**Hand-over after the visit to the hire firm**

The customer hires out equipment to rehabilitation clinics and robotics laboratories. They want a right-handed, motorised, human-shaped hand with touch sensing, for a prosthetic socket or a robot arm. Their units go from user to user, get knocked, and come back to one workshop bench between hires. They would take 400 a year. It is a premium product.

What they need:

- Five digits that close independently. The thumb must work against the side of the index finger and also against the fingertips.
- 10.8 N at the index fingertip in a pinch, and 19.6 N at the thumb in a key grip.
- 0.5 kg lifted on the index fingertip alone.
- Open hand to fist in 1.5 s, unloaded.
- An object stays held when the power goes off.
- Several hundred grips a day.
- Touch sensing on thumb, index and middle fingertips, at two or more places on each, for contact pressures from 0 to 200 kPa. These surfaces wear first, so they must be replaceable without scrapping the fingertip.
- A damaged finger exchanged in 20 minutes with hand tools.

What it must fit:

- The customer's prosthetic quick-disconnect wrist, 40 mm across and 20 mm long, with a four-pole coaxial contact.
- The four poles carry 7.4 V from a battery, ground, and two muscle signals, "open" and "close". No other cable may cross the wrist.
- No longer than 210 mm from the coupling's upper face to the longest fingertip, and no wider than 85 mm across the palm without the thumb.
- No more than 650 g with the coupling. Users tire of anything heavier.

It is used indoors and dry. For wet or dirty work users pull a glove over it, so the hand needs no seal of its own, but it mustn't catch or cut the glove.

**Design reasoning**

**What the grips ask of a knuckle**

The key grip is the hardest case. With the thumb's pad 28 mm beyond its last joint, the force acts 69 mm from the knuckle: 19.6 N x 0.069 m = 1.35 N m. A finger's outer joint moves with its knuckle, so the pad travels further for each degree than its distance suggests. For a nearly straight index finger the effective lever is 75 + 1.09 x 34 = 112 mm, and 10.8 N asks for 1.21 N m. The 0.5 kg load asks for about 0.55 N m, and that one must be sustained.

The hand must also hold with the power off, and a finger must come off quickly. These two needs decide the layout.

**Motors in the digits**

Five motors in the palm, pulling cords, would make slim fingers. But every exchange would then mean opening and resetting a cord run. I put each motor inside its own first phalanx, so that a finger is a complete module on a knuckle block, held by one M3 screw. The blocks are 15.4 mm wide at 18.5 mm pitch, which suits a 10 mm motor.

Gearhead and motor are 16.6 + 24.6 = 41.2 mm long in a phalanx of 44.5 mm, so there is no room for a brake. The last gear stage must do the holding, and that means a worm. The little finger takes a 17 mm motor and a phalanx 7.6 mm shorter.

A worm in line with the motor needs no bevels, but its outer bearing pushes the motor about 12 mm up the digit. The thumb's lever grows to 81 mm. Even with the bevel loss saved, 1.51 N m / 0.081 m = 18.6 N, which is too little. So the worm stands across the digit, driven by a 1:1 bevel pair, and climbs round a fixed bronze sector of a 25-tooth wheel.

With the 64:1 gearhead the ratio is 1600. Torque per ampere is 3.04 mN m x 1600 x 0.73 x 0.92 x 0.425 = 1.39 N m. The board limits the thumb to 1 A, giving 1.39 N m. The three long fingers get 0.91 A and 1.26 N m. At the rated 0.47 A there is 0.65 N m for the sustained load.

The worm's thread rises 0.111 per unit of travel. At a friction of 0.08 the thread resists with 0.085 and the thrust faces add about 0.047, so it holds, but not by much.

**Gears and their mounting**

The worm is polished 42CrMo4 and runs in two phosphor bronze bushes. One has a flange. The other is threaded and sets the end play. The wheel is phosphor bronze, with a tail fixed in the block by a 2 mm shoulder screw and a 2 mm dowel, 4.8 mm apart. At 1.39 N m each takes 290 N, or 46 MPa in double shear. Their holes need a position of 0.015 mm so that both pins enter.

A hob would strike the wheel's tail, so its teeth are milled on an indexer and polished. The gear bracket is milled 7075 and the knuckle blocks are milled 6061. Motors with gearheads, bevels, dowels, knurled pins and disc springs are bought.

**The outer joints**

A rigid link could bend the fingertip, but a knock on its back would go straight into the gears. I use an aramid cord loop, anchored in the fixed wheel. As the knuckle closes through 90 degrees the cord winds onto a lobe and draws the tip from 10 to 108 degrees. A spring opens it again. A knock on the back of the tip folds it and slackens the cord.

The thumb's outer joint does without this. A brass pin locks it at 11 degrees.

Phalanges, tips, the fingers' hubs and gear caps are moulded in PA6. There are 1,600 long phalanges and 2,000 caps a year, enough to share out the tools. The phalanx's bore and outside are drafted, and the fine cross holes are drilled in jigs.

**A thumb that changes sides**

The thumb needs about a quarter turn to pass from the side of the index to the fingertips. A sixth motor could do it, but the wrist carries only "open" and "close", so the user would have no direct way to command it. I let the user swing it by hand, through 95 degrees.

A milled 7075 carrier turns between a pedestal in the wrist platform and a lug on the palm frame. Disc springs press it on a phenolic washer with about 580 N. I estimate 0.95 N m of friction, still to be tested. The setting screw is reached through a notch in the wrist ring, beside the coupling, and its lock screw from under the palm cover.

**Touch strips that unbuckle**

Sensors moulded into the fingertips would be scrapped with them. Each strip is a separate silicone sandwich with two straps, buckled round the tip. Index and middle finger have three cells each and the thumb two. A cell is a graphene-filled serpentine on a 0.1 mm film, bent between three bumps below and two above.

The cables run down the digits with slack at each joint and plug into the board's palm side. The controller feeds one cell at a time and reads the common return, so nothing extra crosses the wrist.

**Palm, covers and wiring**

Frame and platform are milled 6061, located by two dowels because the thumb's bearings are split between them. At 400 hands a year the covers are sintered PA12: hoods, fins and ledges would need costly slides in a mould. A U-shaped guard of 1 mm aluminium sheet keeps the glove out of the thumb's knuckle.

Two thin leads from each motor pass the knuckle with slack and go through a grommet to the board under the back panel. The board stops each motor by its stall current, so there are no encoders.

**Assembly and exchange**

Pedestal and cowl go on the platform, then the thumb module, and the frame closes over it. Friction stack, ring and coupling follow from below. Board, four finger modules, strips and covers come last.

To exchange a finger, take out the back panel's four screws, lift off panel and shell, unplug the motor and undo the M3 screw. On index and middle the palm cover also comes off, and the strip's cable tie is cut.

**Check against the brief**

- *Independent digits:* met, with five drives.
- *Both thumb positions:* to be tested. The 95 degrees of swing cover them, but against the side of the index I estimate that the pad lands only 1.3 degrees before the thumb's stop. If the soft pads use that up, the thumb block's ledge must be cut back.
- *Pinch, 10.8 N:* to be tested. 1.26 / 0.112 = 11.2 N at the straight finger, which leaves only 4% for friction in the cord. If the cord takes more, the index needs the thumb's 1 A limit.
- *Key grip, 19.6 N:* to be tested. By calculation it is reached up to 1.39 / 19.6 = 70.9 mm from the knuckle, less than 2 mm beyond the 69 mm assumed, and missed further out on the pad. It depends on polish and grease, and the gearhead works close to its limit. Before release the thumb needs more torque, from a stronger gearhead and a higher current limit, or the customer must say that 28 mm is far enough out.
- *0.5 kg on the index:* met by calculation, 0.55 of 0.65 N m.
- *Fist in 1.5 s:* 90 / 79 = 1.1 s for the long fingers and 90 / 66 = 1.4 s for the little one. To be tested.
- *Holding without power:* not yet shown for the driven joints. 0.132 against 0.111 holds only while friction stays above 0.067, so that is to be measured, and tested under vibration. If it's lower, the worm must be thicker, for a flatter thread. The thumb's swing holds by friction alone, by my estimate against 11 N sideways at the pad.
- *Several hundred grips a day:* to be tested. The 4.5 V motors run free on 7.4 V, which buys speed at some cost in life.
- *Touch:* eight cells, replaceable, met. The 0 to 200 kPa range is to be tested. A full pinch must spread over 10.8 / 0.2 = 54 mm² to stay within it, and a full key grip over 98 mm², so a sharp edge will saturate a cell.
- *Finger exchange in 20 minutes:* to be timed. The thumb takes longer, since its carrier is trapped between platform and frame. The way to its block's screws, behind the carrier, has to be worked out.
- *Wrist:* met, with four poles and no other cable.
- *Length:* met, 187 of 210 mm with the fingers fully open. *Width:* met, 76 of 85 mm.
- *Mass:* met. The specification says 510 g, and a tally of all pieces comes nearer 560 g, of 650 g allowed.
- *Glove:* the gears are capped and the thumb's knuckle guarded. Snagging is to be tested.
- *Cost:* not costed.

The weak spot for a hire fleet is overload. There is no clutch, and I estimate that about 50 N from outside on one fingertip overloads the wheel's teeth. A clutch would lengthen the digit, and a broken finger is one module, but this stays open: the drive needs a part that yields first, or the customer must agree to the limit.

design.py (build123d, millimetres) builds the pieces and their assembly, and ends with product, the parts list, where each made piece names the folder of its shop programs. Its other words: bodies: what moves as one, the first standing still; joins: how the copies of a body hold; joints: a tree, each at 0 in the pose drawn; stops: copies that meet at the end of a range; couples: gears, screws, belts and cables; springs: their two ends; cables: drawn only; order: each copy with the way it comes from, and how far; show: about six seconds of the product at work; stands: false if it is held, hung or bolted down; mounted: what a wall, door or bench holds; part_of: the larger machine; yearly: how many are made in a year; spec: the ratings, loads, sizes and flows of such a product; drives: what moves each axis; tools: tool points with their payload; harnesses: wires and cables with their ends, holds and runs, cut to length; tolerances: datums, sizes and fits that matter, by piece. Part 1 of 3:

FILE: design.py
import math
from bisect import bisect
from functools import cache
from itertools import accumulate

from build123d import *


# ---- Hand. Heights count from the underside of the wrist platform; the palm faces -y.
RING_D, RING_H, RING_BORE, RING_CHAMFER = 50, 7, 18, 2.5
COUPLING_D, COUPLING_H, COUPLING_BORE, COUPLING_BALLS = 40, 20, 30, 20
CONTACT_D = 14
WRIST_SCREW_R, WRIST_SCREW_ANGLES = 12, (-10, 110, 230)  # driven from inside the coupling
WRIST_DOWEL_D, WRIST_DOWEL_L, WRIST_DOWEL_R, WRIST_DOWEL_ANGLES = 3, 12, 16.5, (20, 160)  # pressed in the ring, they locate coupling and platform
DOWEL_PRESS, DOWEL_PLAY, DOWEL_ROOM = 0.02, 0.02, 1.2
COUPLING_DOWEL_HOLE_D = 3.1  # drilled to order in the bought coupling, with room for the scatter of their spacing
PITCH, INDEX_X, KNUCKLE_Y = 18.5, 30, -7.5
DIGITS = ("index", "middle", "ring", "little", "thumb")
FINGER_X = [INDEX_X - k * PITCH for k in range(4)]
KNUCKLE_H = (95, 98, 93.5, 88.5)
LEAN = (28, 24, 24, 31, 40)
OPEN, TRAVEL, THUMB_OPEN, THUMB_TRAVEL, SWING = 20, 90, LEAN[4], 60, 95
TIP_OPEN, THUMB_TIP_BEND = 10, 11  # the thumb's pad lands on the index before the thumb reaches its stop
COUPLING_RATIO = 1.09  # the cord keeps the tip within 4 degrees of this straight line
SWING_X, SWING_Y = 18.7, -14
THUMB_REACH, THUMB_H, THUMB_DROOP = 18.3, 39.5, 9

# ---- Digit drive. Origin on the spindle, x along it, z along the phalanx, y toward its back.
MODULE, WHEEL_TEETH, PRESSURE_ANGLE, WORM_PD = 0.6, 25, 20, 5.4
LEAD = math.pi * MODULE
WORM_D, WORM_ROOT = WORM_PD + 2 * MODULE, WORM_PD - 2.5 * MODULE
CENTRES = (MODULE * WHEEL_TEETH + WORM_PD) / 2
WHEEL_W, SECTOR_SPACES = 4, 10
WHEEL_R, LEAD_ANGLE = MODULE * WHEEL_TEETH / 2, math.degrees(math.atan(MODULE / WORM_PD))
RIM_R, HEEL_R, WORM_BACKLASH = WHEEL_R + MODULE, 0.8, 0.13
WHEEL_NOSE = (-5.4, -0.9)
LOBE_R, LOBE_START, LOBE_END, LOBE_NOSE_R = 7.5, 75, 105, 2  # the cord winds on it
NIPPLE, NIPPLE_D, NIPPLE_L, KEYHOLE_D, NECK_W, NECK_L = (3.1, 2.6), 3.4, 3.9, 3.45, 1.7, 2.5  # the cord's barrel nipple and its keyhole in the wheel
NIPPLE_CUP_W = 2.6  # down to the nipple's axis
TENON_FRONT, TENON_END, RELIEF_D = -7, -14.5, 1.2
TENON_DOWEL, TENON_DOWEL_D, TENON_DOWEL_L = (-5.25, -12.7), 2.02, 10  # with the shoulder screw it takes the grip's torque both ways
FITTED_D, FITTED_PLAY = 2, 0.01  # the block's two reamed holes, and the play of shoulder and dowel in the wheel
PAIR_POSITION = 0.015  # position tolerance of reamed holes that take two fitted pins at once
SHOULDER_L, SHOULDER_THREAD, SHOULDER_THREAD_L = 10, 1.6, 3.5
SPINDLE_D, SPINDLE_L, SPINDLE_PLAY = 3, 10, 0.03
BEVEL_MODULE, BEVEL_TEETH, BEVEL_BACKLASH = 0.5, 16, 0.05  # backlash of the pair; 990 MPa on the case-hardened flanks at stall
BEVEL_FRONT, BEVEL_BACK = 2.4, 5.2  # faces measured from the apex
SHAFT_D, SHAFT_FLAT, BOND_GAP, PRESS = 2, 0.7, 0.04, 0.02  # the flat measured from the axis
MOTOR_D, MOTOR_Y, MOTOR_FACE = 10, 15, -2.7
GEARHEAD_L, MOTOR_L, SHORT_MOTOR_L, GEARHEAD_RATIO = 16.6, 24.6, 17, 64
FINE_D, FINE_PITCH, NOSE_L = 8, 0.5, 2  # M8 x 0.5 on the gearhead and the threaded bush
BRACKET_W, LUG_R, PLATE_Z = 10.2, 3.5, -4.9
COLLAR_D, COLLAR_BORE, COLLAR_FRONT, COLLAR_TOP = 11.5, 10.1, 12.4, 12  # round the gearhead, the spigot of the phalanx
COLLAR_SEAT_D, COLLAR_RELIEF = 12.5, (0.9, 4.5)  # the shoulder that the phalanx's back stands on; its foot is bevelled to clear the gear cap
SPIGOT_MOUTH = [(0, MOTOR_Y), (-9, 10.6), (9, 10.6)]  # open toward the cord and the leads
LOWER_ARM, MIDDLE_ARM = (-6.2, -3.8), (5.8, 9.6)
ARM_TOP, ARM_BOTTOM, ARCH_Z = -7.6, -13, -6.4
TOE_OFFSET, TOE_REACH, TOE_BACK = 1.6, 5.5, 1.3  # the closed digit's stop
WHEEL_SLOT_W, WHEEL_SLOT_STEPS = 4.2, ((MOTOR_Y, MOTOR_FACE), (9.8, -3.8), (8.8, ARM_TOP))  # each step's end and floor; they clear the cord on the lobe
BUSH_D, BUSH_FLANGE_D, BUSH_FLANGE_T = 3.5, 4.6, 0.6
JOURNAL_D, RUNNING_PLAY, END_PLAY = 2.5, 0.04, 0.03
WORM_START = LOWER_ARM[1] + BUSH_FLANGE_T + END_PLAY
WORM_END, WORM_NECK_D = 2.8, 3.8
PEG_D, PEG_R, PEG_DEPTH = 1, 2.6, 1.8  # holes for the pin spanner
BUSH_CONE = 1.5  # on the threaded bush's front; it clears the cord in a full fist
PIN_D, ROLLER_PIN_D, PIVOT_D, PIVOT_PLAY = 1, 1.5, 2, 0.1
KNURL_L, KNURL_RISE, KNURL_RIBS = 1.2, 0.04, 8  # at one end of each pin in nylon
M6_OVERSIZE, SPINDLE_SEAT = 0.008, SPINDLE_D - 0.01  # press fit of an m6 pin
CAP_PIN, ROOT_SCREW = (9, -1), (3.85, 3.1)
CAP_PIN_D, CAP_PIN_L, CAP_PIN_X = 1.5, 4, 3.6  # one from each side, in a blind hole that ends short of the cord
CUTTER_R, LEAD_IN = 1.5, 0.3

# ---- Knuckle block. Origin on the spindle, z away from its seat.
BLOCK_W, BLOCK_FRONT, BLOCK_BASE, BLOCK_R = 15.4, -9.5, -22.5, 6
BLOCK_SHOULDER = -11
BLOCK_WALL, POCKET_FRONT, POCKET_FLOOR, POCKET_R = 1.1, -3.5, -19.5, 2.2
TAIL_FLOOR, TAIL_PLAY = -10.5, 0.08
TAIL_SCREW, TAIL_SEAT_X, TAIL_SEAT_D = (-5.5, -7.9), 6.2, 4.2
TANG_W, TANG_L, TANG_T, TANG_STEP, TANG_R = 12.4, 9.5, 6.5, 0.3, 4
MOUNT_SEAT_D, MOUNT_SEAT_DEPTH = 6.2, 1.5
MOUNT_Z = BLOCK_BASE - 4.8
WIRE_HOLE_D, WIRE_HOLE, THUMB_WIRE_HOLE = 2.4, (4.3, 5.5), (3.3, 4.9)
LINER_SQUEEZE, LINER_BORE, LINER_L, THUMB_LINER_L = 0.1, 1.5, 3.5, 10.5  # silicone tube round the leads
THUMB_SCREW, GUARD_SCREW = (0, -6.4), (-2.6, 4.5)

# ---- Gear cap
CAP_CENTRE, CAP_R, CAP_EDGE_R, CAP_WALL = (4, -1.3), 18.5, 6.5, 1.1
CAP_LOBE_R, CAP_GAP, DRAFT = 4.3, 0.4, 0.6

# ---- First phalanx. Rows: z, half width, palm side, back, fullness of back and palm side.
JOINT_Y, PHALANX_L = 14, 44.5
SHORT_PHALANX_L = PHALANX_L - (MOTOR_L - SHORT_MOTOR_L)
ROOT_ROWS = [(LUG_R, 7.7, 5, 22.6, (2.3, 4)), (6, 7.6, 5, 22.5, (2.3, 4)), (10, 7.2, 5.8, 22.2, (2.3, 3.3)), (15, 6.8, 5.9, 21.9, (2.2, 3))]
BACK_NOTCH = [(23.5, 6.2), (21.7, 8.4), (21.7, 9.6), (23.5, 9.8)]
NECK_ROWS = [(-7, 6.3, 6.2, 21.4, (2.2, 3)), (0, 6.1, 6.5, 21.2, (2.2, 3)), (3, 5.9, 6.6, 21.2, (2.4, 3)), (7.5, 5.1, 6.6, 21.2, (2.6, 3))]  # z from the middle joint
EAR_W, EAR_FRONT, EAR_TOP, EAR_R = 14, 1.4, 6.2, 2
TONGUE_R, HUB_SLOT_W = 6.8, 4.7
BORE_D, BORE_END = 10.3, -4
CHANNEL = [(-2, 7.4), (2.1, 7.4), (4.5, 9.3), (4.5, 13.2), (-2, 13.2)]  # for the cord and the motor leads
WIRE_MOUTH = [(1, 5.7), (4.6, 5.9), (6.4, 7.6), (6.6, 10.5), (4, 13), (1, 13)]
LOBE_ROOM = [(0, 2), (0, 7.2), (6.1, 7.2, 0.6), (7, 9.2, 5), (7.15, 10.9), (9, 10.9), (9, 2)]  # rounded where the cord enters; open between the screws
HUB_SLOT = [(3, -10.2), (10.6, -9.9), (10.6, -4.3), (18.2, -4.15), (18.2, 1), (23, 1.1), (23, 9), (3, 9)]
PIN_NOTCH = (8.2, -5.6)
ROLLER, ROLLER_D, ROLLER_L, BUMP_R, BUMP_W = (7.1, -8.3), 2.6, 4.4, 2.2, 8.6
ROLLER_BORE = ROLLER_PIN_D + 0.1
SPRING_PIN, LOCK_PIN, LOCK_PIN_D = (3.1, 4.3), (-1, 4.2), 2.5  # from the middle joint

# ---- Fingertip and thumb tip. Origin on the middle joint, z toward the end.
TIP_ROWS = [(-7.5, 7.6, -7, 7, (4, 4)), (0, 8, -7, 7.4, (3.6, 4)), (3, 7.9, -6.2, 7.9, (3.2, 4)), (8, 7, -5, 8.5, (2.7, 4)), (12, 6.1, -4.5, 8.8, (2.5, 3.2)),
            (18, 5.5, -3.6, 9, (2.5, 2.8)), (24, 5.6, -3.1, 8.8, (2.5, 2.8)), (28, 5.5, -3.3, 7.7, (2.5, 2.6)), (32, 5, -4, 4.8, (2.4, 2.4)), (40.5, 4.8, -4.1, 3.7, (2.2, 2.2))]
THUMB_ROWS = [(-7.5, 7.6, -7.2, 7, (4, 4)), (0, 8, -7.6, 7, (3.6, 4)), (3, 7.9, -7.5, 6.7, (3.4, 4)), (8, 7, -7, 5.8, (3, 3.6)), (13, 6.2, -6.2, 4.8, (3, 3.2)),
              (24, 5.7, -5.2, 3.3, (3, 3)), (35.5, 5.3, -4.6, 2.6, (3, 3))]
TIP_DOME, FORK_R, FORK_W, JOINT_GAP = 4, 6.6, 16, 0.3
FORK_PLAN = [(6.55, -9), (6.3, 4.2), (5.75, 7), (5.1, 9), (4.4, 11.8)]  # half widths between the lugs
FORK_ROOM = [(-10, -9), (-10, 11.9), (-3.4, 11.7), (-1.2, 9), (-1, 5), (10, 3.5), (10, -9)]
THUMB_FORK_ROOM = [(-10, -9), (-10, 4), (10, 4.6), (10, -9)]
TIP_CORE = [(2, 2.5, -3.9, 7.2), (11, 2.41, -3.4, 7.1), (18, 2.34, -2.6, 7.02), (22.5, 2.3, -1.9, 6.97), (27.6, 2.24, -1.6, 6.65), (31, 2.05, -1.5, 2.4),
            (37, 1.8, -1.3, 0.9)]  # z, half width, palm side, back
THUMB_CORE = [(2, 2.5, -4.8, 3.8), (13, 2.39, -3.8, 2.4), (24, 2.28, -3, 1.1), (32, 2.2, -2.3, 0.3)]
SPRING_WINDOW_W, SPRING_WINDOW_END, THUMB_WINDOW_END = 3, 10, 7
CORD_PIN, HUB_SCREWS, THUMB_HUB_SCREWS = (-2.5, 7.7), ((0.9, 12), (0.4, 17)), ((-0.7, 12), (-0.8, 17))
HUB_SEAT_X, HUB_SEAT_D, HUB_HOLE_D = 4.5, 3.4, 1.7
THIMBLE_D, THIMBLE_SEAT = 2.8, 2.9  # the cord's bight lies round it, on the upper screw
HUB_W, HUB_HORN, HORN_T, HOOK_HOLE_D, HOOK_LAND = 4.4, (5.3, 25), 1, 1, 0.7
HUB = [(1.8, -2.4, 1.7), (-3.2, -3, 2.8), (-3.2, 3, 3), (-1.6, 7), (-0.9, 13.2, 1.8), (2.8, 14.5)]
HUB_BED = [(-0.9, 11), (-1.9, 16, 2), (-1.9, 18.8, 2), (1, 20.3), (3.3, 20.3), (2.8, 14.5)]  # half as thick, beside the bight
HUB_POST = [(1, 20.3), (1, 27.4, 1), (3.3, 27.4), (3.3, 20.3)]
HORN = [(3, 25), (3, 27.4), (6.5, 27.4, 0.8), (6.5, 25, 0.8)]
THUMB_HUB = [(-3, -2.6, 2.4), (-3.9, 8), (-3, 19.5, 1), (1.3, 19.5, 1), (2.7, 8), (2.6, -2.6, 2.4)]
SPRING_D, SPRING_WIRE, SPRING_COILS, SPRING_FREE = 2.6, 0.32, 40, 17  # 0.23 N/mm, 0.7 to 2.7 N, 1120 MPa at most in the hooks
CORD_D, CORD_X = 1.6, 0.8  # aramid braid of 2 kN, 66 N a strand at stall; the jig's pins for nipple and thimble stand 61.6 apart, 54 for the little finger

# ---- Tactile strips. Origin under the film's lower edge, y along the strip, z away from the finger.
STRIP_W, FILM_T, FIRST_CELL = 13, 0.1, 4.8
CELL_W, CELL_L, CELL_LINE, CELL_LEGS = 5, 6, 0.8, 4
TRACK_W, TRACK_T, TRACK_PITCH, TRACK_X = 0.4, 0.03, 0.8, 3.8
TRACK_INK, CELL_GRADE = "conductive silicone, with 2.5 parts of silver flake to 1", "conductive, with 5 parts in 100 of graphene platelets"
LAP, LAP_AT, SPINE_W = 1.2, (3, 1.3), 0.6  # square pads on the lead tracks, which the cells' tabs cover, 0.8 from the next track
REGISTER_D, REGISTER_H, REGISTER_X, REGISTER_INSET, REGISTER_PLAY = 1, 0.6, 5.1, 5.5, 0.1  # two pegs on the base locate film, cells and cap; the stencil has the same two holes
LAND_W, LAND_L, LAND_PITCH, FIRST_LAND, POTTING = 0.5, 1.4, 0.9, 0.6, (2, 4, 0.45)  # the cable's cores are bonded on with silver paste and potted
UNIT_W, UNIT_L, BUMP_H, BUMP_PITCH, BUMP_FOOT, BUMP_TOP = 5.6, 7, 0.5, 2, 1, 0.5  # bump sizes
PAD_DEPTH, COVER_EDGE, COVER_CROWN, COVER_RIM = 4, 0.9, 1.7, 0.9
STRAP_W, STRAP_T, STRAP_HOLE_D, STRAP_HOLE_PITCH = 6, 1.5, 1.5, 3
STRAP_STRETCH, PAD_SQUEEZE = 0.6, 0.1  # drawn so far into the tip: 9% of stretch and 8 N of hold a strap, and as much again for each further hole
STRAP_GAP, STRAP_END, BUCKLE_T, BUCKLE_BAR, BUCKLE_PLAY = 1.2, 2.2, 1, 1, 0.1
STRIP_CABLE_D, CABLE_SQUEEZE, BOOT_D, BOOT_L = 1, 0.1, 2.4, 7  # the cable's jacket is bonded in a boot on the base, and its cores lie slack to the lands
BAND_Z, BAND_W, BAND_T, BAND_STRETCH, BAND_EYE = 24, 3, 0.9, 0.3, (7.1, 12.5)  # holds the cable on the first phalanx
GRIP_AT, GRIP_D, GRIP_BORE, GRIP_L, GRIP_SQUEEZE = (-10.7, 79), 3.8, 1.5, 6, 0.3  # a slit tube between two knuckle blocks holds both fingers' cables
CLIP_W, CLIP_H, CLIP_L, CLIP_Z = 3.2, 5, 6, -14.4  # edge trim on the guard's far cheek holds the thumb's
# Straps: the middle of each buckle's seat on the tip. Boot: where the jacket begins, and its way.
FINGER_STRIP = dict(cells=3, pitch=9, length=27.4, tail=0, at=(-6.6, 11.8), tilt=2, straps=((6.5, 2.8, 22), (6.5, 0.6, 33.5)),
                    boot=((6.9, 5.5, -1.1), (0.08, -0.95, -0.32)))  # no tail, and buckled on above the closed joint's fold
THUMB_STRIP = dict(cells=2, pitch=11, length=23, tail=8, at=(-8.3, 8.5), tilt=4, straps=((7.3, -0.7, 14), (6.7, -0.7, 24)), boot=((1.3, -2, 0), (-0.15, -1, 0.05)))

# ---- Palm. Rows: height, little-finger side, thumb side, palm, back, fullness of back and palm.
SEAM_Y, WALL, GAP = -4, 1.5, 0.2
PALM_ROWS = [(0, -25, 25, -23.5, 19, (2.5, 2.3)), (10, -25, 25, -23.5, 19, (2.5, 2.3)), (30, -28.3, 27.7, -21.5, 20, (2.9, 2.9)), (46, -31.2, 32.2, -19, 21, (3.4, 3.8)),
             (58, -33.9, 35.8, -17, 21, (3.8, 4.5)), (72, -35.6, 40.1, -16.5, 20.6, (4, 4.5)), (82, -34.6, 39.1, -16, 19.4, (3.6, 4)), (90, -33, 37.5, -16, 16.8, (3.3, 4)),
             (95, -31, 35.5, -16, 12.5, (3, 4))]
HOOD_R, HOOD_W, HOOD_EDGE_R = 25, 19, 8.5
HOOD_SIDE = [(-1.5, -21.5), (-1.5, -6, 4), (5, 9.5, 3), (30, 9.5), (30, -21.5)]
FIN_T, FIN_FRONT, FIN_BOTTOM = 2.1, -8.6, -21
FIN_PLAY = 0.4  # round the frame's steps
PANEL = [(-16, -5), (-16, 9, 10), (-21, 30, 40), (-22.5, 66, 3), (27.5, 66, 3), (24, 32, 40), (16, 9, 10), (16, -5)]
LEDGE_W, LEDGE_T, LEDGE_FRONT = 2, 1.2, 8  # the ledge ends behind the board
PANEL_SCREWS, PANEL_SCREW_Y, PANEL_POST_L, PAD_D = ((-13.5, 62), (18.5, 62)), 20.3, 20, 7
HEEL_SCREW_ANGLE, HEEL_SCREW_OUT = 22, 1.8
COVER = [(-40, -1), (3.6, -1), (4.8, 27), (6.8, 33.5, 3), (3, 43, 6), (3.5, 70.8)]
COVER_SCREW, COVER_SEAT_Y, COVER_BOSS_D = (2.6, 31), -19, 8.6
CABLE_WAY = 3.4  # a notch in the cover's rib for the fingers' tactile cables
SWITCH_AT, SWITCH_TURN = (-17.3, -19.2, 11), -33
SWITCH_SUNK, SWITCH_WINDOW, SWITCH_FIELD = 3, (6.2, 3.8), (12, 8.4)
PLATFORM_T, PLATFORM, PLATFORM_R, PLATFORM_Y = 6, (46, 38.6), 19, -2.25
LOBE_D, LOBE_LEFT = 26, 4.5
COWL_WALL = [(13, 6), (12.4, 13), (10.3, 20)]
COWL_LEFT, COWL_DIP = 5.5, [(10, 21), (13, 17, 4), (40, 17), (40, 21)]
COWL_SCREWS, COWL_BOSS_D, COWL_BOSS_H = ((9, -22.6), (28.6, -14)), 5.2, 5
TAB_ANGLES, TAB_SCREW_ANGLES, TAB_TOP, TAB_SEAT_D, TAB_SEAT_T, SHELL_NOTCH_X = (8, 50), (19, 38), 7.5, 3.5, 1.1, 26.2  # the cowl's tab behind the lobe
WRIST_WIRE, WRIST_WIRE_D, WRIST_LINER_BORE = (0, 5), 7.9, 6

# ---- Frame, seen from the palm: (x, height) or (x, height, corner radius)
BAR_FRONT = KNUCKLE_Y + BLOCK_FRONT + TANG_T
BAR_BACK, FRAME_BACK, FOOT_FRONT, RIB_FRONT, TOP_LUG_FRONT = -3.5, 0, -7, -14.5, -19
FRAME_LEFT = [(-30.5, 57), (-27, 50), (-20, 16), (-20, PLATFORM_T)]
FRAME_WINDOW = [(-14.5, 14, 3.2), (-20.5, 55, 3.2), (-2.5, 55, 3.2), (-2.5, 14, 3.2)]
RIB_X, RIB_TOP, FOOT_TOP, BACK_STEP = (-2.5, 4), 59, 19, 57
TOP_LUG_X, TOP_LUG_H = (12.3, 33), (59, 62.8)
NIB = [(TOP_LUG_X[0], 57.2), (15.2, 57.2), (15.6, TOP_LUG_H[0], 2)]  # under the lug's end
NIB_HOLE, NIB_HOLE_D = (13.9, 59.2), 1.2
FRAME_RIGHT = [(4, PLATFORM_T), (4, 59, 3), (11.9, 59, 2), *NIB, (33, 59), (36, 67)]
DROP_ARM_X, DROP_ARM_H = (24, 29.8), (45.5, 65)
STOP_X, STOP_H = 25.45, 53.8  # the pad that ends the thumb's swing both ways
FRAME_SCREWS = ((0.75, -11), (0.75, -3.5), (-16, -3.5))
FRAME_DOWELS, FRAME_DOWEL_D, FRAME_DOWEL_L = ((0.75, -7.25), (-11.5, -3.5)), 2.5, 6  # they put the thumb's two bearings in line
BOARD = [(-19.5, 20), (19.5, 20), (29, 47), (29, 53), (-27, 53), (-27, 45)]
BOARD_T, BOARD_POST_L, BOARD_SCREWS = 1.2, 5, ((0.75, 23.5), (-22.8, 46), (26.2, 48.5))
MOTOR_SOCKET_X, SWITCH_SOCKET_X, WRIST_SOCKET_X = (20, 9, -3, -16.5, 13.5), 7, -10.4
STRIP_SOCKETS = ((-15.3, 49.8), (-7.2, 49.8), (-8.5, 28.4))  # on the board's palm side, in the frame's window

# ---- Thumb carrier. Origin on the swing axis, x toward the thumb.
CARRIER_W, SPINE_T, TOP_ARM, TOP_ARM_END = 12, 6.5, (53.8, 56.7), 5.3
STOP_FINGER = (9.3, 3.5)  # its tip, behind the top arm
CARRIER_FOOT = [(0.8, 27), (4.4, 22, 2), (4.4, 16.8), (-4.5, 16.8), (-4.5, 26.3, 2), (-10.7, 33.2, 2)]
FOOT_H = CARRIER_FOOT[2][1]
PEDESTAL_D, PEDESTAL_SEAT_D, PEDESTAL_BORE, PEDESTAL_ROOF = 14, 12, 8.5, 2.2
SPIGOT_D, SPIGOT_H, FRICTION_T, FRICTION_D = 6, 1.5, 0.8, 12
DISC_OD, DISC_ID, DISC_T, DISC_H, DISC_PAIRS = 8, 3.2, 0.5, 0.7, 6  # nested pairs, facing each other in turn; they stand still with the pedestal
DISC_SQUEEZE = 0.12  # of each pair: 580 N, which holds the swing with 0.95 N m
SHIM_BORE, SHIM_T, HEAD_WASHER_T = 4, 0.5, 0.5  # hardened, over the discs and under the screw's head
KEYED_D, KEYED_T, KEYWAY_W, KEYWAY_SPAN, KEY_PLAY = 8.3, 1, 2, 10.2, 0.15  # the washer under the discs, with two tabs in the pedestal
THRUST_D, THRUST_T = 7, 1  # greased bronze, the only face of the stack that slides: 19 MPa
LOCK_PAD_D, LOCK_PAD_L, LOCK_SCREW_L = 1.5, 0.8, 3  # brass, between the lock screw and the thread
DRIVER_WAY = 4.4  # a notch in the frame's rib, in line with the lock screw
FRICTION_BORE = SPIGOT_D + 0.1
SLEEVE_D, SLEEVE_BORE, SLEEVE_L, LOCK_SCREW_H = 6, 3.1, 6.9, 20.5
KEY_HOLE_D = 4  # in the wrist ring, to set the friction
GUARD_T, GUARD_R, GUARD_INSIDE, GUARD_WEB = 1, 1, 17.4, (0, 9)
GUARD_CHEEK = [(0, 0.8, 4), (16.8, 1, 4), (19.2, -15.6, 2)]
GUARD_HOLE_D, GUARD_HOLES = 4.6, ((4, -17.8), (4, -11), (4, -4.2), (11.3, -12.3), (11.3, -4.2))

# ---- Switch
SLIDE_SWITCH_L = 8.6  # body length along the travel
SLIDE_SWITCH_W = 4.4  # body width
SLIDE_SWITCH_H = 4.5  # body height, along the lever
SLIDE_SWITCH_TURN = 0  # 0: lever up from the board, 90: lever level with the board
SLIDE_SWITCH_MID = 2.25  # height of the body's middle above the board
SLIDE_SWITCH_LEVER = 4  # how far the lever stands out
SLIDE_SWITCH_LEVER_X = 2  # lever size along the travel
SLIDE_SWITCH_LEVER_Y = 1.5  # lever size across
SLIDE_SWITCH_TRAVEL = 2  # travel from one position to the next
SLIDE_SWITCH_WAYS = 2  # positions
SLIDE_SWITCH_PINS = [[-2, 0], [0, 0], [2, 0]]  # pins' places on the board, x and y
SLIDE_SWITCH_PEGS = [-4.1, 4.1]  # x of the frame's solder legs, if it has them
SLIDE_SWITCH_PIN = 0.6  # pin width

PITCHES = {1.6: 0.35, 2: 0.4, 2.5: 0.45, 3: 0.5, FINE_D: FINE_PITCH}
CLEARANCE = {1.6: 1.8, 2: 2.2, 3: 3.2}
SUNK_HEAD = {2: 4.5, 3: 6.7}  # ISO 10642
X, Y, Z = Vector(1, 0, 0), Vector(0, 1, 0), Vector(0, 0, 1)
UP = (Align.CENTER, Align.CENTER, Align.MIN)
SIDE = Plane.YZ
ALONG = Plane((0, 0, 0), x_dir=Z, z_dir=Y)


# ======== Sketches, holes and sculpted bodies

def polar(r, angle):
    return r * math.cos(math.radians(angle)), r * math.sin(math.radians(angle))


def turned(point, angle):
    v = Vector(*point).rotate(Axis.Z, angle)
    return v.X, v.Y


def front(y):
    """The plane at y as seen from the palm; it extrudes toward the viewer."""
    return Plane.XZ.offset(-y)


def outline(points):
    """A face through (u, v) or (u, v, corner radius)."""
    if sum(a[0] * b[1] - a[1] * b[0] for a, b in zip(points, [*points[1:], points[0]])) < 0:
        points = points[::-1]
    with BuildSketch() as sketch:
        Polygon(*[p[:2] for p in points], align=None)
        for u, v, r in (p for p in points if len(p) == 3):
            fillet(sketch.vertices().sort_by_distance((u, v, 0))[0], r)
    return sketch.sketch


def slab(plane, face, depth, both=False):
    with BuildPart() as part:
        with BuildSketch(plane):
            add(face)
        extrude(amount=depth / 2 if both else depth, both=both, dir=plane.z_dir)
    return part.part


def spun(points):
    """A body of revolution about z through (radius, z)."""
    with BuildPart() as part:
        with BuildSketch(Plane.XZ):
            add(outline(points))
        revolve(axis=Axis.Z)
    return part.part


def tapered(sections):
    """A ruled body through (z, outline)."""
    return Solid.make_loft([Wire.make_polygon([(u, v, z) for u, v in points]) for z, points in sections], ruled=True)


def core(rows):
    return tapered([(z, [(-w, y0), (w, y0), (w, y1), (-w, y1)]) for z, w, y0, y1 in rows])


def hole(at, along, d, depth, **more):
    """A drilled hole, depth to its shoulder; more: tap, tap_depth, countersink, ream, flat."""
    return dict(at=Vector(at), along=Vector(along).normalized(), d=d, depth=depth, **more)


def tapped(at, along, size, length):
    pitch = PITCHES[size]
    return hole(at, along, size - pitch, length + 2 * pitch, tap=size, tap_depth=length)


def reamed(at, along, size, depth):
    return hole(at, along, round(size - 0.15, 1), depth, ream=size)


def chamfered(h):
    return {**h, "countersink": round(h.get("ream", h["d"]) + 2 * LEAD_IN, 1)}


def drilled(holes):
    """What these holes take away."""
    cuts = []
    for h in holes:
        r, depth = h.get("ream", h["d"]) / 2, h["depth"]
        wall = [(r, depth), (0, depth + (0 if h.get("flat") else 0.6 * r))]
        if "tap" in h:
            wall = [(h["tap"] / 2, h["tap_depth"]), (r, h["tap_depth"]), *wall]
        mouth, sink = wall[0][0], h.get("countersink", 0) / 2
        top = [(0, -1), (sink, -1), (sink, 0), (mouth, sink - mouth)] if sink else [(0, 0), (mouth, 0)]
        cuts.append(Plane(h["at"], z_dir=h["along"]) * spun(top + wall))
    return cuts


def threads(holes):
    return [{"male": False, "d": h["tap"], "pitch": PITCHES[h["tap"]], "from": h["at"], "to": h["at"] + h["along"] * h["tap_depth"]} for h in holes if "tap" in h]


def section(x, y0, y1, z0, z1, n, mid, slope):
    """The outline across X at x, widest at height mid. n: 2 an ellipse, 6 nearly square, above and below."""
    y, half, edges = (y0 + y1) / 2, (y1 - y0) / 2, []
    for high, power in zip((z1 - mid, z0 - mid), n):
        lean = slope * abs(high)
        turns = [k * math.pi / 400 for k in range(401)]
        rise = [abs(math.sin(t)) ** (2 / power) if 0 < k < 400 else 0 for k, t in enumerate(turns)]
        fine = [Vector(x, y + (half - lean * r) * math.copysign(abs(math.cos(t)) ** (2 / power), math.cos(t)), mid + high * r) for t, r in zip(turns, rise)]
        run = [0, *accumulate((b - a).length for a, b in zip(fine, fine[1:]))]
        spots = [(bisect(run, s := run[-1] * k / 12) - 1, s) for k in range(1, 12)]
        points = [fine[0], *(fine[i] + (fine[i + 1] - fine[i]) * ((s - run[i]) / (run[i + 1] - run[i])) for i, s in spots), fine[-1]]
        ways = [Vector(0, -lean, way * high).normalized() * (run[-1] / 12) for way in (1, -1)]
        edges.append(Edge.make_spline(points, ways, parameters=list(range(13)), scale=False))
    return edges, Edge.make_line((x, y0, mid), (x, y1, mid))


def domed(row, depth):
    """Rows that close the last row over depth."""
    x, y0, y1, z0, z1, n, mid = row
    return [(x - depth * (1 - math.sqrt(1 - f * f)), y0 * f, y1 * f, mid + (z0 - mid) * f, mid + (z1 - mid) * f, n, mid) for f in (1, 0.97, 0.93, 0.87, 0.8, 0.7, 0.6, 0.5, 0.4, 0.3, 0.2, 0.12)]


def even(rows, count=32):
    """Rows at even steps, on curves that pass through the given ones and never overshoot them."""
    flat = [(*r[:5], *r[5], r[6]) for r in rows]
    steps = [math.hypot(b[0] - a[0], max(abs(v - u) for u, v in zip(a[1:5], b[1:5]))) for a, b in zip(flat, flat[1:])]
    rates = [[(v - u) / h for u, v in zip(a, b)] for a, b, h in zip(flat, flat[1:], steps)]
    slopes = [rates[0], *([2 * p * q / (p + q) if p * q > 0 else 0 for p, q in zip(a, b)] for a, b in zip(rates, rates[1:])), rates[-1]]
    out = []
    for i in range(count):
        s, k = i * sum(steps) / (count - 1), 0
        while k < len(steps) - 1 and s > steps[k]:
            s, k = s - steps[k], k + 1
        t, h = s / steps[k], steps[k]
        r = [(1 + 2 * t) * (1 - t) ** 2 * a + t * (1 - t) ** 2 * h * p + t * t * (3 - 2 * t) * b + t * t * (t - 1) * h * q for a, b, p, q in zip(flat[k], flat[k + 1], slopes[k], slopes[k + 1])]
        out.append((*r[:5], (r[5], r[6]), r[7]))
    return out


def body(rows, side=0, draft=0):
    """A smooth solid along z through rows (z, x0, x1, y0, y1, fullness, widest y); side 1 or -1: its back or palm half."""
    wires = []
    for row in even(rows):
        halves, chord = section(*row, math.tan(math.radians(draft)))
        wires.append(ALONG * Wire([halves[side < 0], chord] if side else halves))
    return Solid.make_loft(wires)


def flank(module, teeth, backlash, radii):
    """Half the angle that an involute tooth takes at each radius."""
    pitch, alpha = module * teeth / 2, math.radians(PRESSURE_ANGLE)
    angles = [math.acos(min(1, pitch * math.cos(alpha) / r)) for r in radii]
    return [math.degrees((math.pi * module / 2 - backlash) / (2 * pitch) + math.tan(alpha) - alpha - math.tan(a) + a) for a in angles]


# ======== Digit drive

RELIEF = (TENON_FRONT - 0.38, TAIL_FLOOR - 0.38)
WHEEL_BORES = [((0, 0), SPINDLE_D + SPINDLE_PLAY), (TAIL_SCREW, FITTED_D + FITTED_PLAY), (TENON_DOWEL, TENON_DOWEL_D + FITTED_PLAY)]
WHEEL_HOLES = [(NIPPLE, KEYHOLE_D), (RELIEF, RELIEF_D)]
SPACE_ANGLES = [OPEN - 90 + (k - 1.5) * 360 / WHEEL_TEETH for k in range(SECTOR_SPACES)]


def worm_flank(x, z, way):
    """One flank of the worm's thread where the plane at z cuts it, x from the spindle: its y and its slope."""
    r, slope, screw = math.hypot(CENTRES - x, z), math.tan(math.radians(PRESSURE_ANGLE)), LEAD / math.tau
    return screw * math.atan2(z, CENTRES - x) + way * (LEAD / 4 - (r - WORM_PD / 2) * slope), screw * z / r ** 2 + way * slope * (CENTRES - x) / r


def wheel_flank(z, way):
    """What that flank generates as it rolls on the wheel, from the root up."""
    root, deepest = (CENTRES - math.sqrt(r * r - z * z) for r in (WORM_D / 2 + MODULE / 4, WORM_D / 2))
    points = [(root, worm_flank(deepest, z, way)[0])]
    for x in (deepest, (deepest + RIM_R) / 2, RIM_R):
        y, slope = worm_flank(x, z, way)
        touch = (WHEEL_R - x) / slope
        points.append(turned((x, touch), math.degrees((y - touch) / WHEEL_R)))
    return points


LOBE_NOSE = Vector(polar(LOBE_R - LOBE_NOSE_R, LOBE_START)) - Vector(NIPPLE)
NECK_ANGLE = math.degrees(math.atan2(LOBE_NOSE.Y, LOBE_NOSE.X) - math.asin((LOBE_NOSE_R + NECK_W / 2) / LOBE_NOSE.length))


def in_neck(along, across=0):
    """A point of the keyhole's neck, which leads the cord from its nipple straight onto the lobe's nose."""
    u, v = turned((along, across), NECK_ANGLE)
    return NIPPLE[0] + u, NIPPLE[1] + v


def wheel_blank():
    """Sector with the cord's lobe and keyhole, and a tail and tenon for the block; it lies in the xy plane."""
    with BuildPart() as blank:
        with BuildSketch() as web:
            with BuildLine():
                heel, last = (POCKET_FRONT, -math.sqrt(RIM_R ** 2 - POCKET_FRONT ** 2)), SPACE_ANGLES[-1] - 2
                brow = (WHEEL_NOSE[0] + 1, WHEEL_NOSE[1] + 0.4)
                throat = in_neck(LOBE_NOSE.dot(Vector(polar(1, NECK_ANGLE))), NECK_W / 2)
                ThreePointArc(heel, (RIM_R, 0), polar(RIM_R, last))
                Polyline(polar(RIM_R, last), in_neck(NECK_L, -NECK_W / 2), in_neck(0, -NECK_W / 2), throat)
                RadiusArc(throat, polar(LOBE_R, LOBE_START), -LOBE_NOSE_R)
                CenterArc((0, 0), LOBE_R, LOBE_START, LOBE_END - LOBE_START)
                RadiusArc(polar(LOBE_R, LOBE_END), brow, -3 * LOBE_R)
                Polyline(brow, WHEEL_NOSE, (BLOCK_FRONT + 0.6, TAIL_FLOOR + 2), (BLOCK_FRONT + 0.6, TAIL_FLOOR), (TENON_FRONT, TAIL_FLOOR), (TENON_FRONT, TENON_END), (POCKET_FRONT, TENON_END), heel)
            make_face()
            fillet(web.vertices().sort_by_distance(heel)[0], HEEL_R)
            for place, d in WHEEL_BORES + WHEEL_HOLES:
                with Locations(place):
                    Circle(d / 2, mode=Mode.SUBTRACT)
        extrude(amount=WHEEL_W / 2, both=True)
    return blank.part


def make_worm_wheel():
    """Its teeth are the worm's own envelope, slanted and throated, so that two of them bear along a line."""
    with BuildPart() as space:
        for z in (k * (WHEEL_W + 0.2) / 4 for k in range(-2, 3)):
            with BuildSketch(Plane.XY.offset(z)):
                with BuildLine():
                    left, right = wheel_flank(z, 1), wheel_flank(z, -1)
                    ThreePointArc(*left[1:])
                    ThreePointArc(*right[1:])
                    Polyline(left[3], (CENTRES, 0), right[3])
                    Polyline(left[1], left[0], right[0], right[1])
                make_face()
        loft()
    with BuildPart() as wheel:
        add(wheel_blank())
        for angle in SPACE_ANGLES:
            add(Rot(0, 0, angle) * space.part, mode=Mode.SUBTRACT)
    return wheel.part


def shaft_section(play=0):
    with BuildSketch() as sketch:
        Circle((SHAFT_D + play) / 2)
        with Locations((SHAFT_FLAT + play / 2, 0)):
            Rectangle(SHAFT_D, SHAFT_D, align=(Align.MIN, Align.CENTER), mode=Mode.SUBTRACT)
    return sketch.sketch


BEVEL_CONE = BEVEL_MODULE * BEVEL_TEETH / math.sqrt(2)
BEVEL_FACE_SLOPE = math.tan(math.pi / 4 + math.atan(BEVEL_MODULE / BEVEL_CONE))
BEVEL_D = BEVEL_MODULE * (BEVEL_TEETH + math.sqrt(2))
BEVEL_BLANK = [(BEVEL_FRONT * BEVEL_FACE_SLOPE, BEVEL_FRONT), (BEVEL_D / 2, BEVEL_D / 2 / BEVEL_FACE_SLOPE), (BEVEL_MODULE * BEVEL_TEETH - BEVEL_BACK, BEVEL_BACK)]
BEVEL_RADII = (BEVEL_CONE * math.cos(math.radians(PRESSURE_ANGLE)), BEVEL_CONE + 0.3 * BEVEL_MODULE, BEVEL_CONE + 1.2 * BEVEL_MODULE)


def bevel_gap(radii=BEVEL_RADII):
    """One side of a tooth space on the back cone, from its root up."""
    virtual = BEVEL_TEETH * math.sqrt(2)
    side = [polar(r, 180 / virtual - a) for r, a in zip(radii, flank(BEVEL_MODULE, virtual, BEVEL_BACKLASH / 2, radii))]
    return [(BEVEL_CONE - 1.25 * BEVEL_MODULE, 0.9 * side[0][1]), *side]


def back_cone(f):
    """The plane square to the teeth at f times the cone distance."""
    return Plane((0, 0, f * BEVEL_CONE * math.sqrt(2)), x_dir=(0, 1, -1), z_dir=(0, 1, 1))


def bevel_gear():
    """Mitre gear with its apex at the origin."""
    with BuildPart() as space:
        for f in (0.45, 1.35):
            with BuildSketch(back_cone(f)):
                with BuildLine():
                    left, right = ([(f * u, way * f * v) for u, v in bevel_gap()] for way in (1, -1))
                    ThreePointArc(*left[1:])
                    ThreePointArc(*right[1:])
                    Line(left[3], right[3])
                    Polyline(left[1], left[0], right[0], right[1])
                make_face()
        loft(ruled=True)
    with BuildPart() as gear:
        add(bored(BEVEL_BLANK))
        with PolarLocations(0, BEVEL_TEETH):
            add(space.part, mode=Mode.SUBTRACT)
        extrude(shaft_section(BOND_GAP), amount=BEVEL_BACK, mode=Mode.SUBTRACT)
    return gear.part


WORM_SHOULDER, WORM_TIP = MOTOR_Y - BEVEL_BACK, MOTOR_Y - BEVEL_FRONT
WORM_GROOVE_FLOOR = LEAD / 2 + WORM_BACKLASH - (WORM_PD - WORM_ROOT) * math.tan(math.radians(PRESSURE_ANGLE))
WORM_STEPS = [(SHAFT_D - RUNNING_PLAY, LOWER_ARM[0], WORM_START), (WORM_D, WORM_START, WORM_END), (WORM_NECK_D, WORM_END, MIDDLE_ARM[0] - END_PLAY),
              (JOURNAL_D - RUNNING_PLAY, MIDDLE_ARM[0] - END_PLAY, WORM_SHOULDER), (SHAFT_D, WORM_SHOULDER, WORM_TIP)]


def stepped(steps, lead_in=LEAD_IN):
    """(radius, z) of a shaft from its steps (diameter, from, to), both ends chamfered."""
    (r0, z0), *middle, (r1, z1) = [(d / 2, z) for d, *ends in steps for z in ends]
    return [(r0 - lead_in, z0), (r0, z0 + lead_in), *middle, (r1, z1 - lead_in), (r1 - lead_in, z1)]


WORM_PROFILE = [(WORM_STEPS[0][0] / 2, LOWER_ARM[0]), *stepped(WORM_STEPS)[2:]]


def bored(profile, d=0):
    return spun([(d / 2, profile[0][1]), *profile, (d / 2, profile[-1][1])])


def make_worm():
    depth = (WORM_D - WORM_ROOT) / 2 + 0.1
    floor, mouth = WORM_GROOVE_FLOOR / 2, WORM_GROOVE_FLOOR / 2 + depth * math.tan(math.radians(PRESSURE_ANGLE))
    with BuildPart() as groove:
        with BuildLine():
            Helix(LEAD, LEAD, WORM_PD / 2)
        with BuildSketch(Plane.XZ):
            Polygon((WORM_ROOT / 2, -floor), (WORM_ROOT / 2 + depth, -mouth), (WORM_ROOT / 2 + depth, mouth), (WORM_ROOT / 2, floor), align=None)
        sweep(is_frenet=True)
    with BuildPart() as worm:
        add(bored(WORM_PROFILE))
        for k in range(-2, 3):
            add(Pos(0, 0, (k - 0.75) * LEAD) * groove.part, mode=Mode.SUBTRACT)
        with Locations((SHAFT_FLAT, 0, WORM_SHOULDER)):
            Box(SHAFT_D, 2 * SHAFT_D, BEVEL_BACK, align=(Align.MIN, Align.CENTER, Align.MIN), mode=Mode.SUBTRACT)
    return worm.part


THRUST_BUSH = stepped([(BUSH_D + PRESS, *LOWER_ARM), (BUSH_FLANGE_D, LOWER_ARM[1], LOWER_ARM[1] + BUSH_FLANGE_T)], 0.2)
THREADED_BUSH = [*stepped([(FINE_D, *MIDDLE_ARM)], BUSH_CONE)[:2], *stepped([(FINE_D, *MIDDLE_ARM)], 0.35)[2:]]
PEG_HOLES = [hole((way * PEG_R, 0, MIDDLE_ARM[1]), -Z, PEG_D, PEG_DEPTH) for way in (1, -1)]


def make_thrust_bush():
    return bored(THRUST_BUSH, SHAFT_D)


def make_threaded_bush():
    """Carries the worm behind its bevel and sets its end play."""
    with BuildPart() as bush:
        add(bored(THREADED_BUSH, JOURNAL_D))
        add(drilled(PEG_HOLES), mode=Mode.SUBTRACT)
    return bush.part


BRACKET_SIDE_HOLES = [chamfered(reamed((BRACKET_W / 2, 0, 0), -X, SPINDLE_SEAT, BRACKET_W + 1))]
BRACKET_PIN_HOLES = [hole((way * BRACKET_W / 2, *CAP_PIN), -way * X, CAP_PIN_D + 0.05, BRACKET_W / 2 - CAP_PIN_X) for way in (1, -1)]
COLLAR_HOLES = [hole((0, MOTOR_Y, COLLAR_TOP), -Z, COLLAR_BORE, COLLAR_TOP - MOTOR_FACE, flat=True)]
BRACKET_TOP_HOLES = [tapped((way * ROOT_SCREW[0], ROOT_SCREW[1], LUG_R), -Z, 1.6, 4) for way in (1, -1)] + [tapped((0, MOTOR_Y, MOTOR_FACE), -Z, FINE_D, 3.5)]
BRACKET_BACK_HOLES = [tapped((0, MIDDLE_ARM[1] + 0.5, -CENTRES), -Y, FINE_D, 6.5), reamed((0, LOWER_ARM[1], -CENTRES), -Y, BUSH_D, 4)]


TOE = [turned((-reach, -TOE_OFFSET), -OPEN - TRAVEL) for reach in (TOE_REACH, 0)]

def bracket_side():
    """Its front lands flat in the block's pocket when the digit is open, its toe on the block's ledge when it is closed."""
    low = -CENTRES - BRACKET_W / 2
    knee = (LOWER_ARM[0] * math.cos(math.radians(OPEN)) - POCKET_FRONT) / math.sin(math.radians(OPEN))
    with BuildSketch() as side:
        add(outline([*TOE[::-1], (TOE_BACK, TOE[0][1]), (TOE_BACK, LUG_R), (COLLAR_FRONT, LUG_R), (COLLAR_FRONT, PLATE_Z), (MIDDLE_ARM[1], PLATE_Z, CUTTER_R), (MIDDLE_ARM[1], low),
                     (MIDDLE_ARM[0], low), (MIDDLE_ARM[0], ARCH_Z, CUTTER_R), (LOWER_ARM[1], ARCH_Z, CUTTER_R), (LOWER_ARM[1], ARM_BOTTOM), (LOWER_ARM[0], ARM_BOTTOM),
                     (LOWER_ARM[0], knee), polar(LUG_R, 180 - OPEN)]))
        Circle(LUG_R)
        fillet(side.vertices().sort_by_distance((-0.4, LUG_R))[0], CUTTER_R)
    return side.sketch


def make_gear_bracket():
    """Back plate and shouldered collar for the gearhead, two arms for the worm, two lugs for the spindle."""
    back, (depth, rise) = MOTOR_Y + COLLAR_SEAT_D / 2, COLLAR_RELIEF
    relief = outline([(back - depth, PLATE_Z), (back + depth, PLATE_Z), (back + depth, PLATE_Z + 2 * rise)])
    with BuildSketch() as corners:
        Rectangle(2 * BRACKET_W, BRACKET_W, align=(Align.CENTER, Align.MIN))
        Circle(BRACKET_W / 2, mode=Mode.SUBTRACT)
    with BuildPart() as collar:
        with Locations((0, MOTOR_Y, PLATE_Z)):
            Cylinder(COLLAR_D / 2, COLLAR_TOP - PLATE_Z, align=UP, rotation=(0, 0, -90))
        chamfer(collar.edges().sort_by(Axis.Z)[-1], LEAD_IN)
        with Locations((0, MOTOR_Y, PLATE_Z)):
            Cylinder(COLLAR_SEAT_D / 2, LUG_R - PLATE_Z, align=UP, rotation=(0, 0, -90))
        add(slab(SIDE, relief, COLLAR_SEAT_D, both=True), mode=Mode.SUBTRACT)
        Box(2 * COLLAR_D, 2 * COLLAR_FRONT, 3 * COLLAR_TOP, mode=Mode.SUBTRACT)
        add(slab(Plane.XY.offset(LUG_R), outline(SPIGOT_MOUTH), COLLAR_TOP), mode=Mode.SUBTRACT)
    with BuildPart() as bracket:
        extrude(SIDE * bracket_side(), amount=BRACKET_W / 2, both=True)
        add(collar.part)
        add(slab(Plane((0, 0, -CENTRES), x_dir=X, z_dir=Y), corners.sketch, MOTOR_Y), mode=Mode.SUBTRACT)
        for end, floor in WHEEL_SLOT_STEPS:
            with BuildSketch(Plane.XY.offset(floor)):
                RectangleRounded(WHEEL_SLOT_W, 2 * end, CUTTER_R)
        extrude(amount=2 * LUG_R - ARM_TOP, mode=Mode.SUBTRACT)
        add(drilled(BRACKET_SIDE_HOLES + BRACKET_PIN_HOLES + COLLAR_HOLES + BRACKET_TOP_HOLES + BRACKET_BACK_HOLES), mode=Mode.SUBTRACT)
    return bracket.part


def block_side(base, closed):
    """The block seen along the spindle; its upper edge follows the open digit's gear cap."""
    r, edge = CAP_LOBE_R + CAP_GAP, CAP_CENTRE[0] - CAP_GAP
    back = turned((edge, CAP_CENTRE[1] - CAP_R), OPEN)
    with BuildSketch() as side:
        add(outline([(BLOCK_FRONT, base), (BLOCK_FRONT, BLOCK_SHOULDER), *[turned(point, closed) for point in TOE], turned((0, -r), OPEN), (*turned((edge, -r), OPEN), 1),
                     back, (back[0], base)]))
        Circle(r, mode=Mode.SUBTRACT)
    return side.sketch


TAIL_HOLES = [hole((BLOCK_W / 2, *TAIL_SCREW), -X, TAIL_SEAT_D, BLOCK_W / 2 - TAIL_SEAT_X, flat=True), reamed((TAIL_SEAT_X, *TAIL_SCREW), -X, FITTED_D, SHOULDER_L + 0.7),
              tapped((-BLOCK_W / 2, *TAIL_SCREW), X, SHOULDER_THREAD, 4.6)]
DOWEL_HOLE = reamed((BLOCK_W / 2, *TENON_DOWEL), -X, FITTED_D, BLOCK_W + 0.7)
THUMB_DOWEL_HOLE = reamed((-BLOCK_W / 2, *TENON_DOWEL), X, FITTED_D, (BLOCK_W + TENON_DOWEL_L) / 2 + 0.8)  # blind, from the far side
MOUNT_HOLES = [hole((0, BLOCK_FRONT, MOUNT_Z), Y, MOUNT_SEAT_D, MOUNT_SEAT_DEPTH, flat=True), hole((0, BLOCK_FRONT, MOUNT_Z), Y, CLEARANCE[3], TANG_T + 0.5)]
FINGER_BASE_HOLES = [chamfered(hole((*WIRE_HOLE, BLOCK_BASE), Z, WIRE_HOLE_D, 4))]
THUMB_BASE_HOLES = [chamfered(hole((*THUMB_WIRE_HOLE, BLOCK_BASE), Z, WIRE_HOLE_D, 4.6)), hole((*THUMB_SCREW, BLOCK_BASE), Z, 2.5, 7.7, tap=3, tap_depth=7.4), tapped((*GUARD_SCREW, BLOCK_BASE), Z, 2, 4)]


def block_pocket():
    half = BLOCK_W / 2 - BLOCK_WALL
    return outline([(-half, POCKET_FLOOR, POCKET_R), (half, POCKET_FLOOR, POCKET_R), (half, 5), (-half, 5)])


def block(base, holes, opened, travel):
    half, slot = BLOCK_W / 2, WHEEL_W + TAIL_PLAY
    with BuildPart() as part:
        extrude(SIDE * block_side(base, opened + travel), amount=half, both=True)
        extrude(outline([(-half, BLOCK_FRONT, BLOCK_R), (half, BLOCK_FRONT, BLOCK_R), (half, BLOCK_W), (-half, BLOCK_W)]), amount=base, mode=Mode.INTERSECT)
        add(Rot(opened - OPEN, 0, 0) * slab(front(POCKET_FRONT), block_pocket(), -BLOCK_W), mode=Mode.SUBTRACT)
        with Locations((0, 0, TAIL_FLOOR)):
            Box(slot, 2 * BLOCK_W, -TAIL_FLOOR, align=UP, mode=Mode.SUBTRACT)
        with BuildSketch(front(TENON_FRONT - TAIL_PLAY / 2)):
            SlotCenterToCenter(-2 * TENON_END, slot, rotation=90)
        extrude(amount=-2 * BLOCK_W, mode=Mode.SUBTRACT)
        add(drilled(TAIL_HOLES + holes), mode=Mode.SUBTRACT)
    return part.part


def make_knuckle_block():
    with BuildPart() as part:
        add(block(BLOCK_BASE - TANG_L, [DOWEL_HOLE, *MOUNT_HOLES, *FINGER_BASE_HOLES], OPEN, TRAVEL))
        with BuildSketch(Plane.XY.offset(BLOCK_BASE)):
            Rectangle(2 * BLOCK_W, 2 * BLOCK_W)
            half, face, back = TANG_W / 2, BLOCK_FRONT + TANG_STEP, BLOCK_FRONT + TANG_T
            add(outline([(-half, face, TANG_R), (half, face, TANG_R), (half, back), (-half, back)]), mode=Mode.SUBTRACT)
        extrude(amount=-TANG_L, mode=Mode.SUBTRACT)
    return part.part


def make_thumb_block():
    return block(BLOCK_BASE, [THUMB_DOWEL_HOLE, *THUMB_BASE_HOLES], THUMB_OPEN, THUMB_TRAVEL)


# ======== Digit shells

def cap_body(wall=0):
    """The gear cap's outside, or the room in it, drafted away from the rim."""
    (y, z), r, slope = CAP_CENTRE, CAP_R - wall, math.tan(math.radians(DRAFT))
    top, half = LUG_R + 1 + wall, BLOCK_W / 2 - wall
    with BuildPart() as cap:
        add(core([(h, half - (LUG_R - h) * slope, -CAP_R, 2 * CAP_R) for h in (z - r - 1, top)]))
        profile = outline([(-2 * CAP_LOBE_R - wall, top), (-2 * CAP_LOBE_R - wall, z - r), (y + r * (1 - slope), z - r, r), (y + r + (top - z) * slope, top)])
        add(slab(SIDE, profile, 2 * BLOCK_W, both=True), mode=Mode.INTERSECT)
        rims = [e for e in cap.edges() if abs(e.center().X) > 1 and e.center().Z < top - 0.1 and e.center().Y > -2 * CAP_LOBE_R + 1]
        fillet(rims, CAP_EDGE_R - wall)
    return cap.part


def cap_side():
    with BuildSketch() as side:
        add(outline([(0, -CAP_LOBE_R), (CAP_CENTRE[0] - 0.1, -CAP_LOBE_R, 1), (CAP_CENTRE[0] + 0.2, -CAP_R - 3), (2 * CAP_R, -CAP_R - 3), (2 * CAP_R, LUG_R),
                     (-2.4, LUG_R), (-2.3, -3.6), (-1.2, -4.1)]))
    return side.sketch


CAP_HOLES = [hole((way * BLOCK_W / 2, *CAP_PIN), -way * X, CAP_PIN_D, 2) for way in (1, -1)]


def cap_outside():
    with BuildPart() as cap:
        add(cap_body())
        add(slab(SIDE, cap_side(), 2 * BLOCK_W, both=True), mode=Mode.INTERSECT)
    return cap.part


def finished(moulding, holes):
    with BuildPart() as part:
        add(moulding)
        add(drilled(holes), mode=Mode.SUBTRACT)
    return part.part


def make_gear_cap():
    return finished(cap_outside() - cap_body(CAP_WALL), CAP_HOLES)


def cross_holes(y, z, d, half=FORK_W / 2):
    """A fine hole across a fork, drilled from both sides."""
    return [hole((way * half, y, z), -way * X, d, half - 1.5) for way in (1, -1)]


def phalanx_holes(length):
    return [reamed((FORK_W / 2, JOINT_Y, length), -X, PIVOT_D + PIVOT_PLAY, FORK_W), reamed((FORK_W / 2, JOINT_Y + LOCK_PIN[0], length + LOCK_PIN[1]), -X, LOCK_PIN_D, FORK_W),
            *cross_holes(JOINT_Y + SPRING_PIN[0], length + SPRING_PIN[1], PIN_D, 6), *cross_holes(ROLLER[0], length + ROLLER[1], ROLLER_PIN_D, 5),
            *[hole((way * ROOT_SCREW[0], ROOT_SCREW[1], LUG_R), Z, 1.7, EAR_TOP - LUG_R + 0.2) for way in (1, -1)]]


@cache
def phalanx_room(length):
    """Motor bore with the collar's socket, the channel for cord and leads, and their mouths at the root."""
    end, start = length + BORE_END, LUG_R - 1.5
    socket, slope = COLLAR_TOP + LEAD_IN - start, math.tan(math.radians(DRAFT))
    grow = (end - start) * slope
    wide = [(u + math.copysign(grow, u), v + math.copysign(grow, v - 10)) for u, v in CHANNEL]
    with BuildPart() as room:
        with Locations((0, MOTOR_Y, start)):
            Cone(BORE_D / 2 + grow, BORE_D / 2, end - start, align=UP)
            Cone(COLLAR_D / 2 + socket * slope, COLLAR_D / 2, socket, align=UP)
        add(tapered([(start, wide), (end, CHANNEL)]))
        add(tapered([(z, [(2.5 + (u - 2.5) * f, 10.5 + (v - 10.5) * f) for u, v in WIRE_MOUTH]) for z, f in ((start, 1.02), (5.5, 0.94), (12, 0.35))]))
        add(slab(SIDE, outline(LOBE_ROOM), 2 * WHEEL_W, both=True) & core([(start, 2.2, -1, 12), (11, 2.1, -1, 12)]))
    return room.part


def hub_slot(length):
    slope = math.tan(math.radians(DRAFT))
    flanks = [(way * (HUB_SLOT_W / 2 + (JOINT_Y - y) * slope), y) for way, y in ((-1, 0), (1, 0), (1, 24), (-1, 24))]
    return Pos(0, 0, length) * (slab(SIDE, outline(HUB_SLOT), FORK_W, both=True) & slab(Plane.XY, outline(flanks), 30, both=True))


@cache
def phalanx_skin(length):
    rows = ROOT_ROWS + [(length + z, *rest) for z, *rest in NECK_ROWS]
    notch_y, notch_z = PIN_NOTCH
    with BuildPart() as skin:
        add(body([(z, -w, w, y0, y1, n, JOINT_Y) for z, w, y0, y1, n in rows], draft=1.5))
        with BuildSketch(Plane.XY.offset(LUG_R)):
            add(outline([(-EAR_W / 2 + 0.3, EAR_FRONT, EAR_R), (EAR_W / 2 - 0.3, EAR_FRONT, EAR_R), (EAR_W / 2, 10), (-EAR_W / 2, 10)]))
        extrude(amount=EAR_TOP - LUG_R)
        with Locations((0, ROLLER[0], length + ROLLER[1])):
            Cylinder(BUMP_R, BUMP_W, rotation=(0, 90, 0))
        with BuildSketch(SIDE.shift_origin((0, 0, length))):
            add(outline([(0, notch_z - 0.3), (notch_y, notch_z), (notch_y, 0.1), (24, -0.2), (24, 10), (0, 10)]))
            with Locations((JOINT_Y, 0)):
                Circle(TONGUE_R, mode=Mode.SUBTRACT)
        with BuildSketch(SIDE):
            add(outline(BACK_NOTCH))
        extrude(amount=FORK_W, both=True, mode=Mode.SUBTRACT)
    return skin.part


def phalanx_moulding(length):
    with BuildPart() as tube:
        add(phalanx_skin(length))
        add(phalanx_room(length), mode=Mode.SUBTRACT)
        add(hub_slot(length), mode=Mode.SUBTRACT)
    return tube.part


def make_phalanx():
    return finished(phalanx_moulding(PHALANX_L), phalanx_holes(PHALANX_L))


def make_short_phalanx():
    return finished(phalanx_moulding(SHORT_PHALANX_L), phalanx_holes(SHORT_PHALANX_L))


@cache
def tip_skin(thumb, grow=0, palm=0):
    """The tip's outside, grown on flanks and back, and on its palm side."""
    rows = [(z, -w - grow, w + grow, y0 - palm, y1 + grow, n, (y0 + y1) / 2) for z, w, y0, y1, n in (THUMB_ROWS if thumb else TIP_ROWS)]
    return body(rows[:-1] + domed(rows[-1], TIP_DOME))


@cache
def tip_room(thumb):
    """The gap between the lugs and the hollow behind it."""
    plan = FORK_PLAN + [(-x, z) for x, z in FORK_PLAN[::-1]]
    with BuildPart() as room:
        with BuildSketch(SIDE):
            add(outline(THUMB_FORK_ROOM if thumb else FORK_ROOM))
            Circle(TONGUE_R + JOINT_GAP)
        extrude(amount=FORK_W, both=True)
        add(slab(Plane.XZ, outline(plan), 30, both=True), mode=Mode.INTERSECT)
        add(core(THUMB_CORE if thumb else TIP_CORE))
        add(core([(2, SPRING_WINDOW_W / 2 + 0.1, 2, 10), (THUMB_WINDOW_END if thumb else SPRING_WINDOW_END, SPRING_WINDOW_W / 2, 2, 10)]))
    return room.part


def hub_screw_holes(places):
    return [*[hole((HUB_SEAT_X, *place), -X, HUB_HOLE_D, 3) for place in places], *[tapped((-6.5, *place), X, 1.6, 5.1) for place in places]]


PIVOT_HOLE = reamed((FORK_W / 2 + 0.1, 0, 0), -X, PIVOT_D, FORK_W + 1)
THUMB_LOCK_PIN = turned(LOCK_PIN, -THUMB_TIP_BEND)
TIP_HOLES = [PIVOT_HOLE, *cross_holes(*CORD_PIN, PIN_D, 7), *hub_screw_holes(HUB_SCREWS)]
THUMB_TIP_HOLES = [PIVOT_HOLE, reamed((FORK_W / 2, *THUMB_LOCK_PIN), -X, LOCK_PIN_D - PRESS, FORK_W + 1), *hub_screw_holes(THUMB_HUB_SCREWS)]
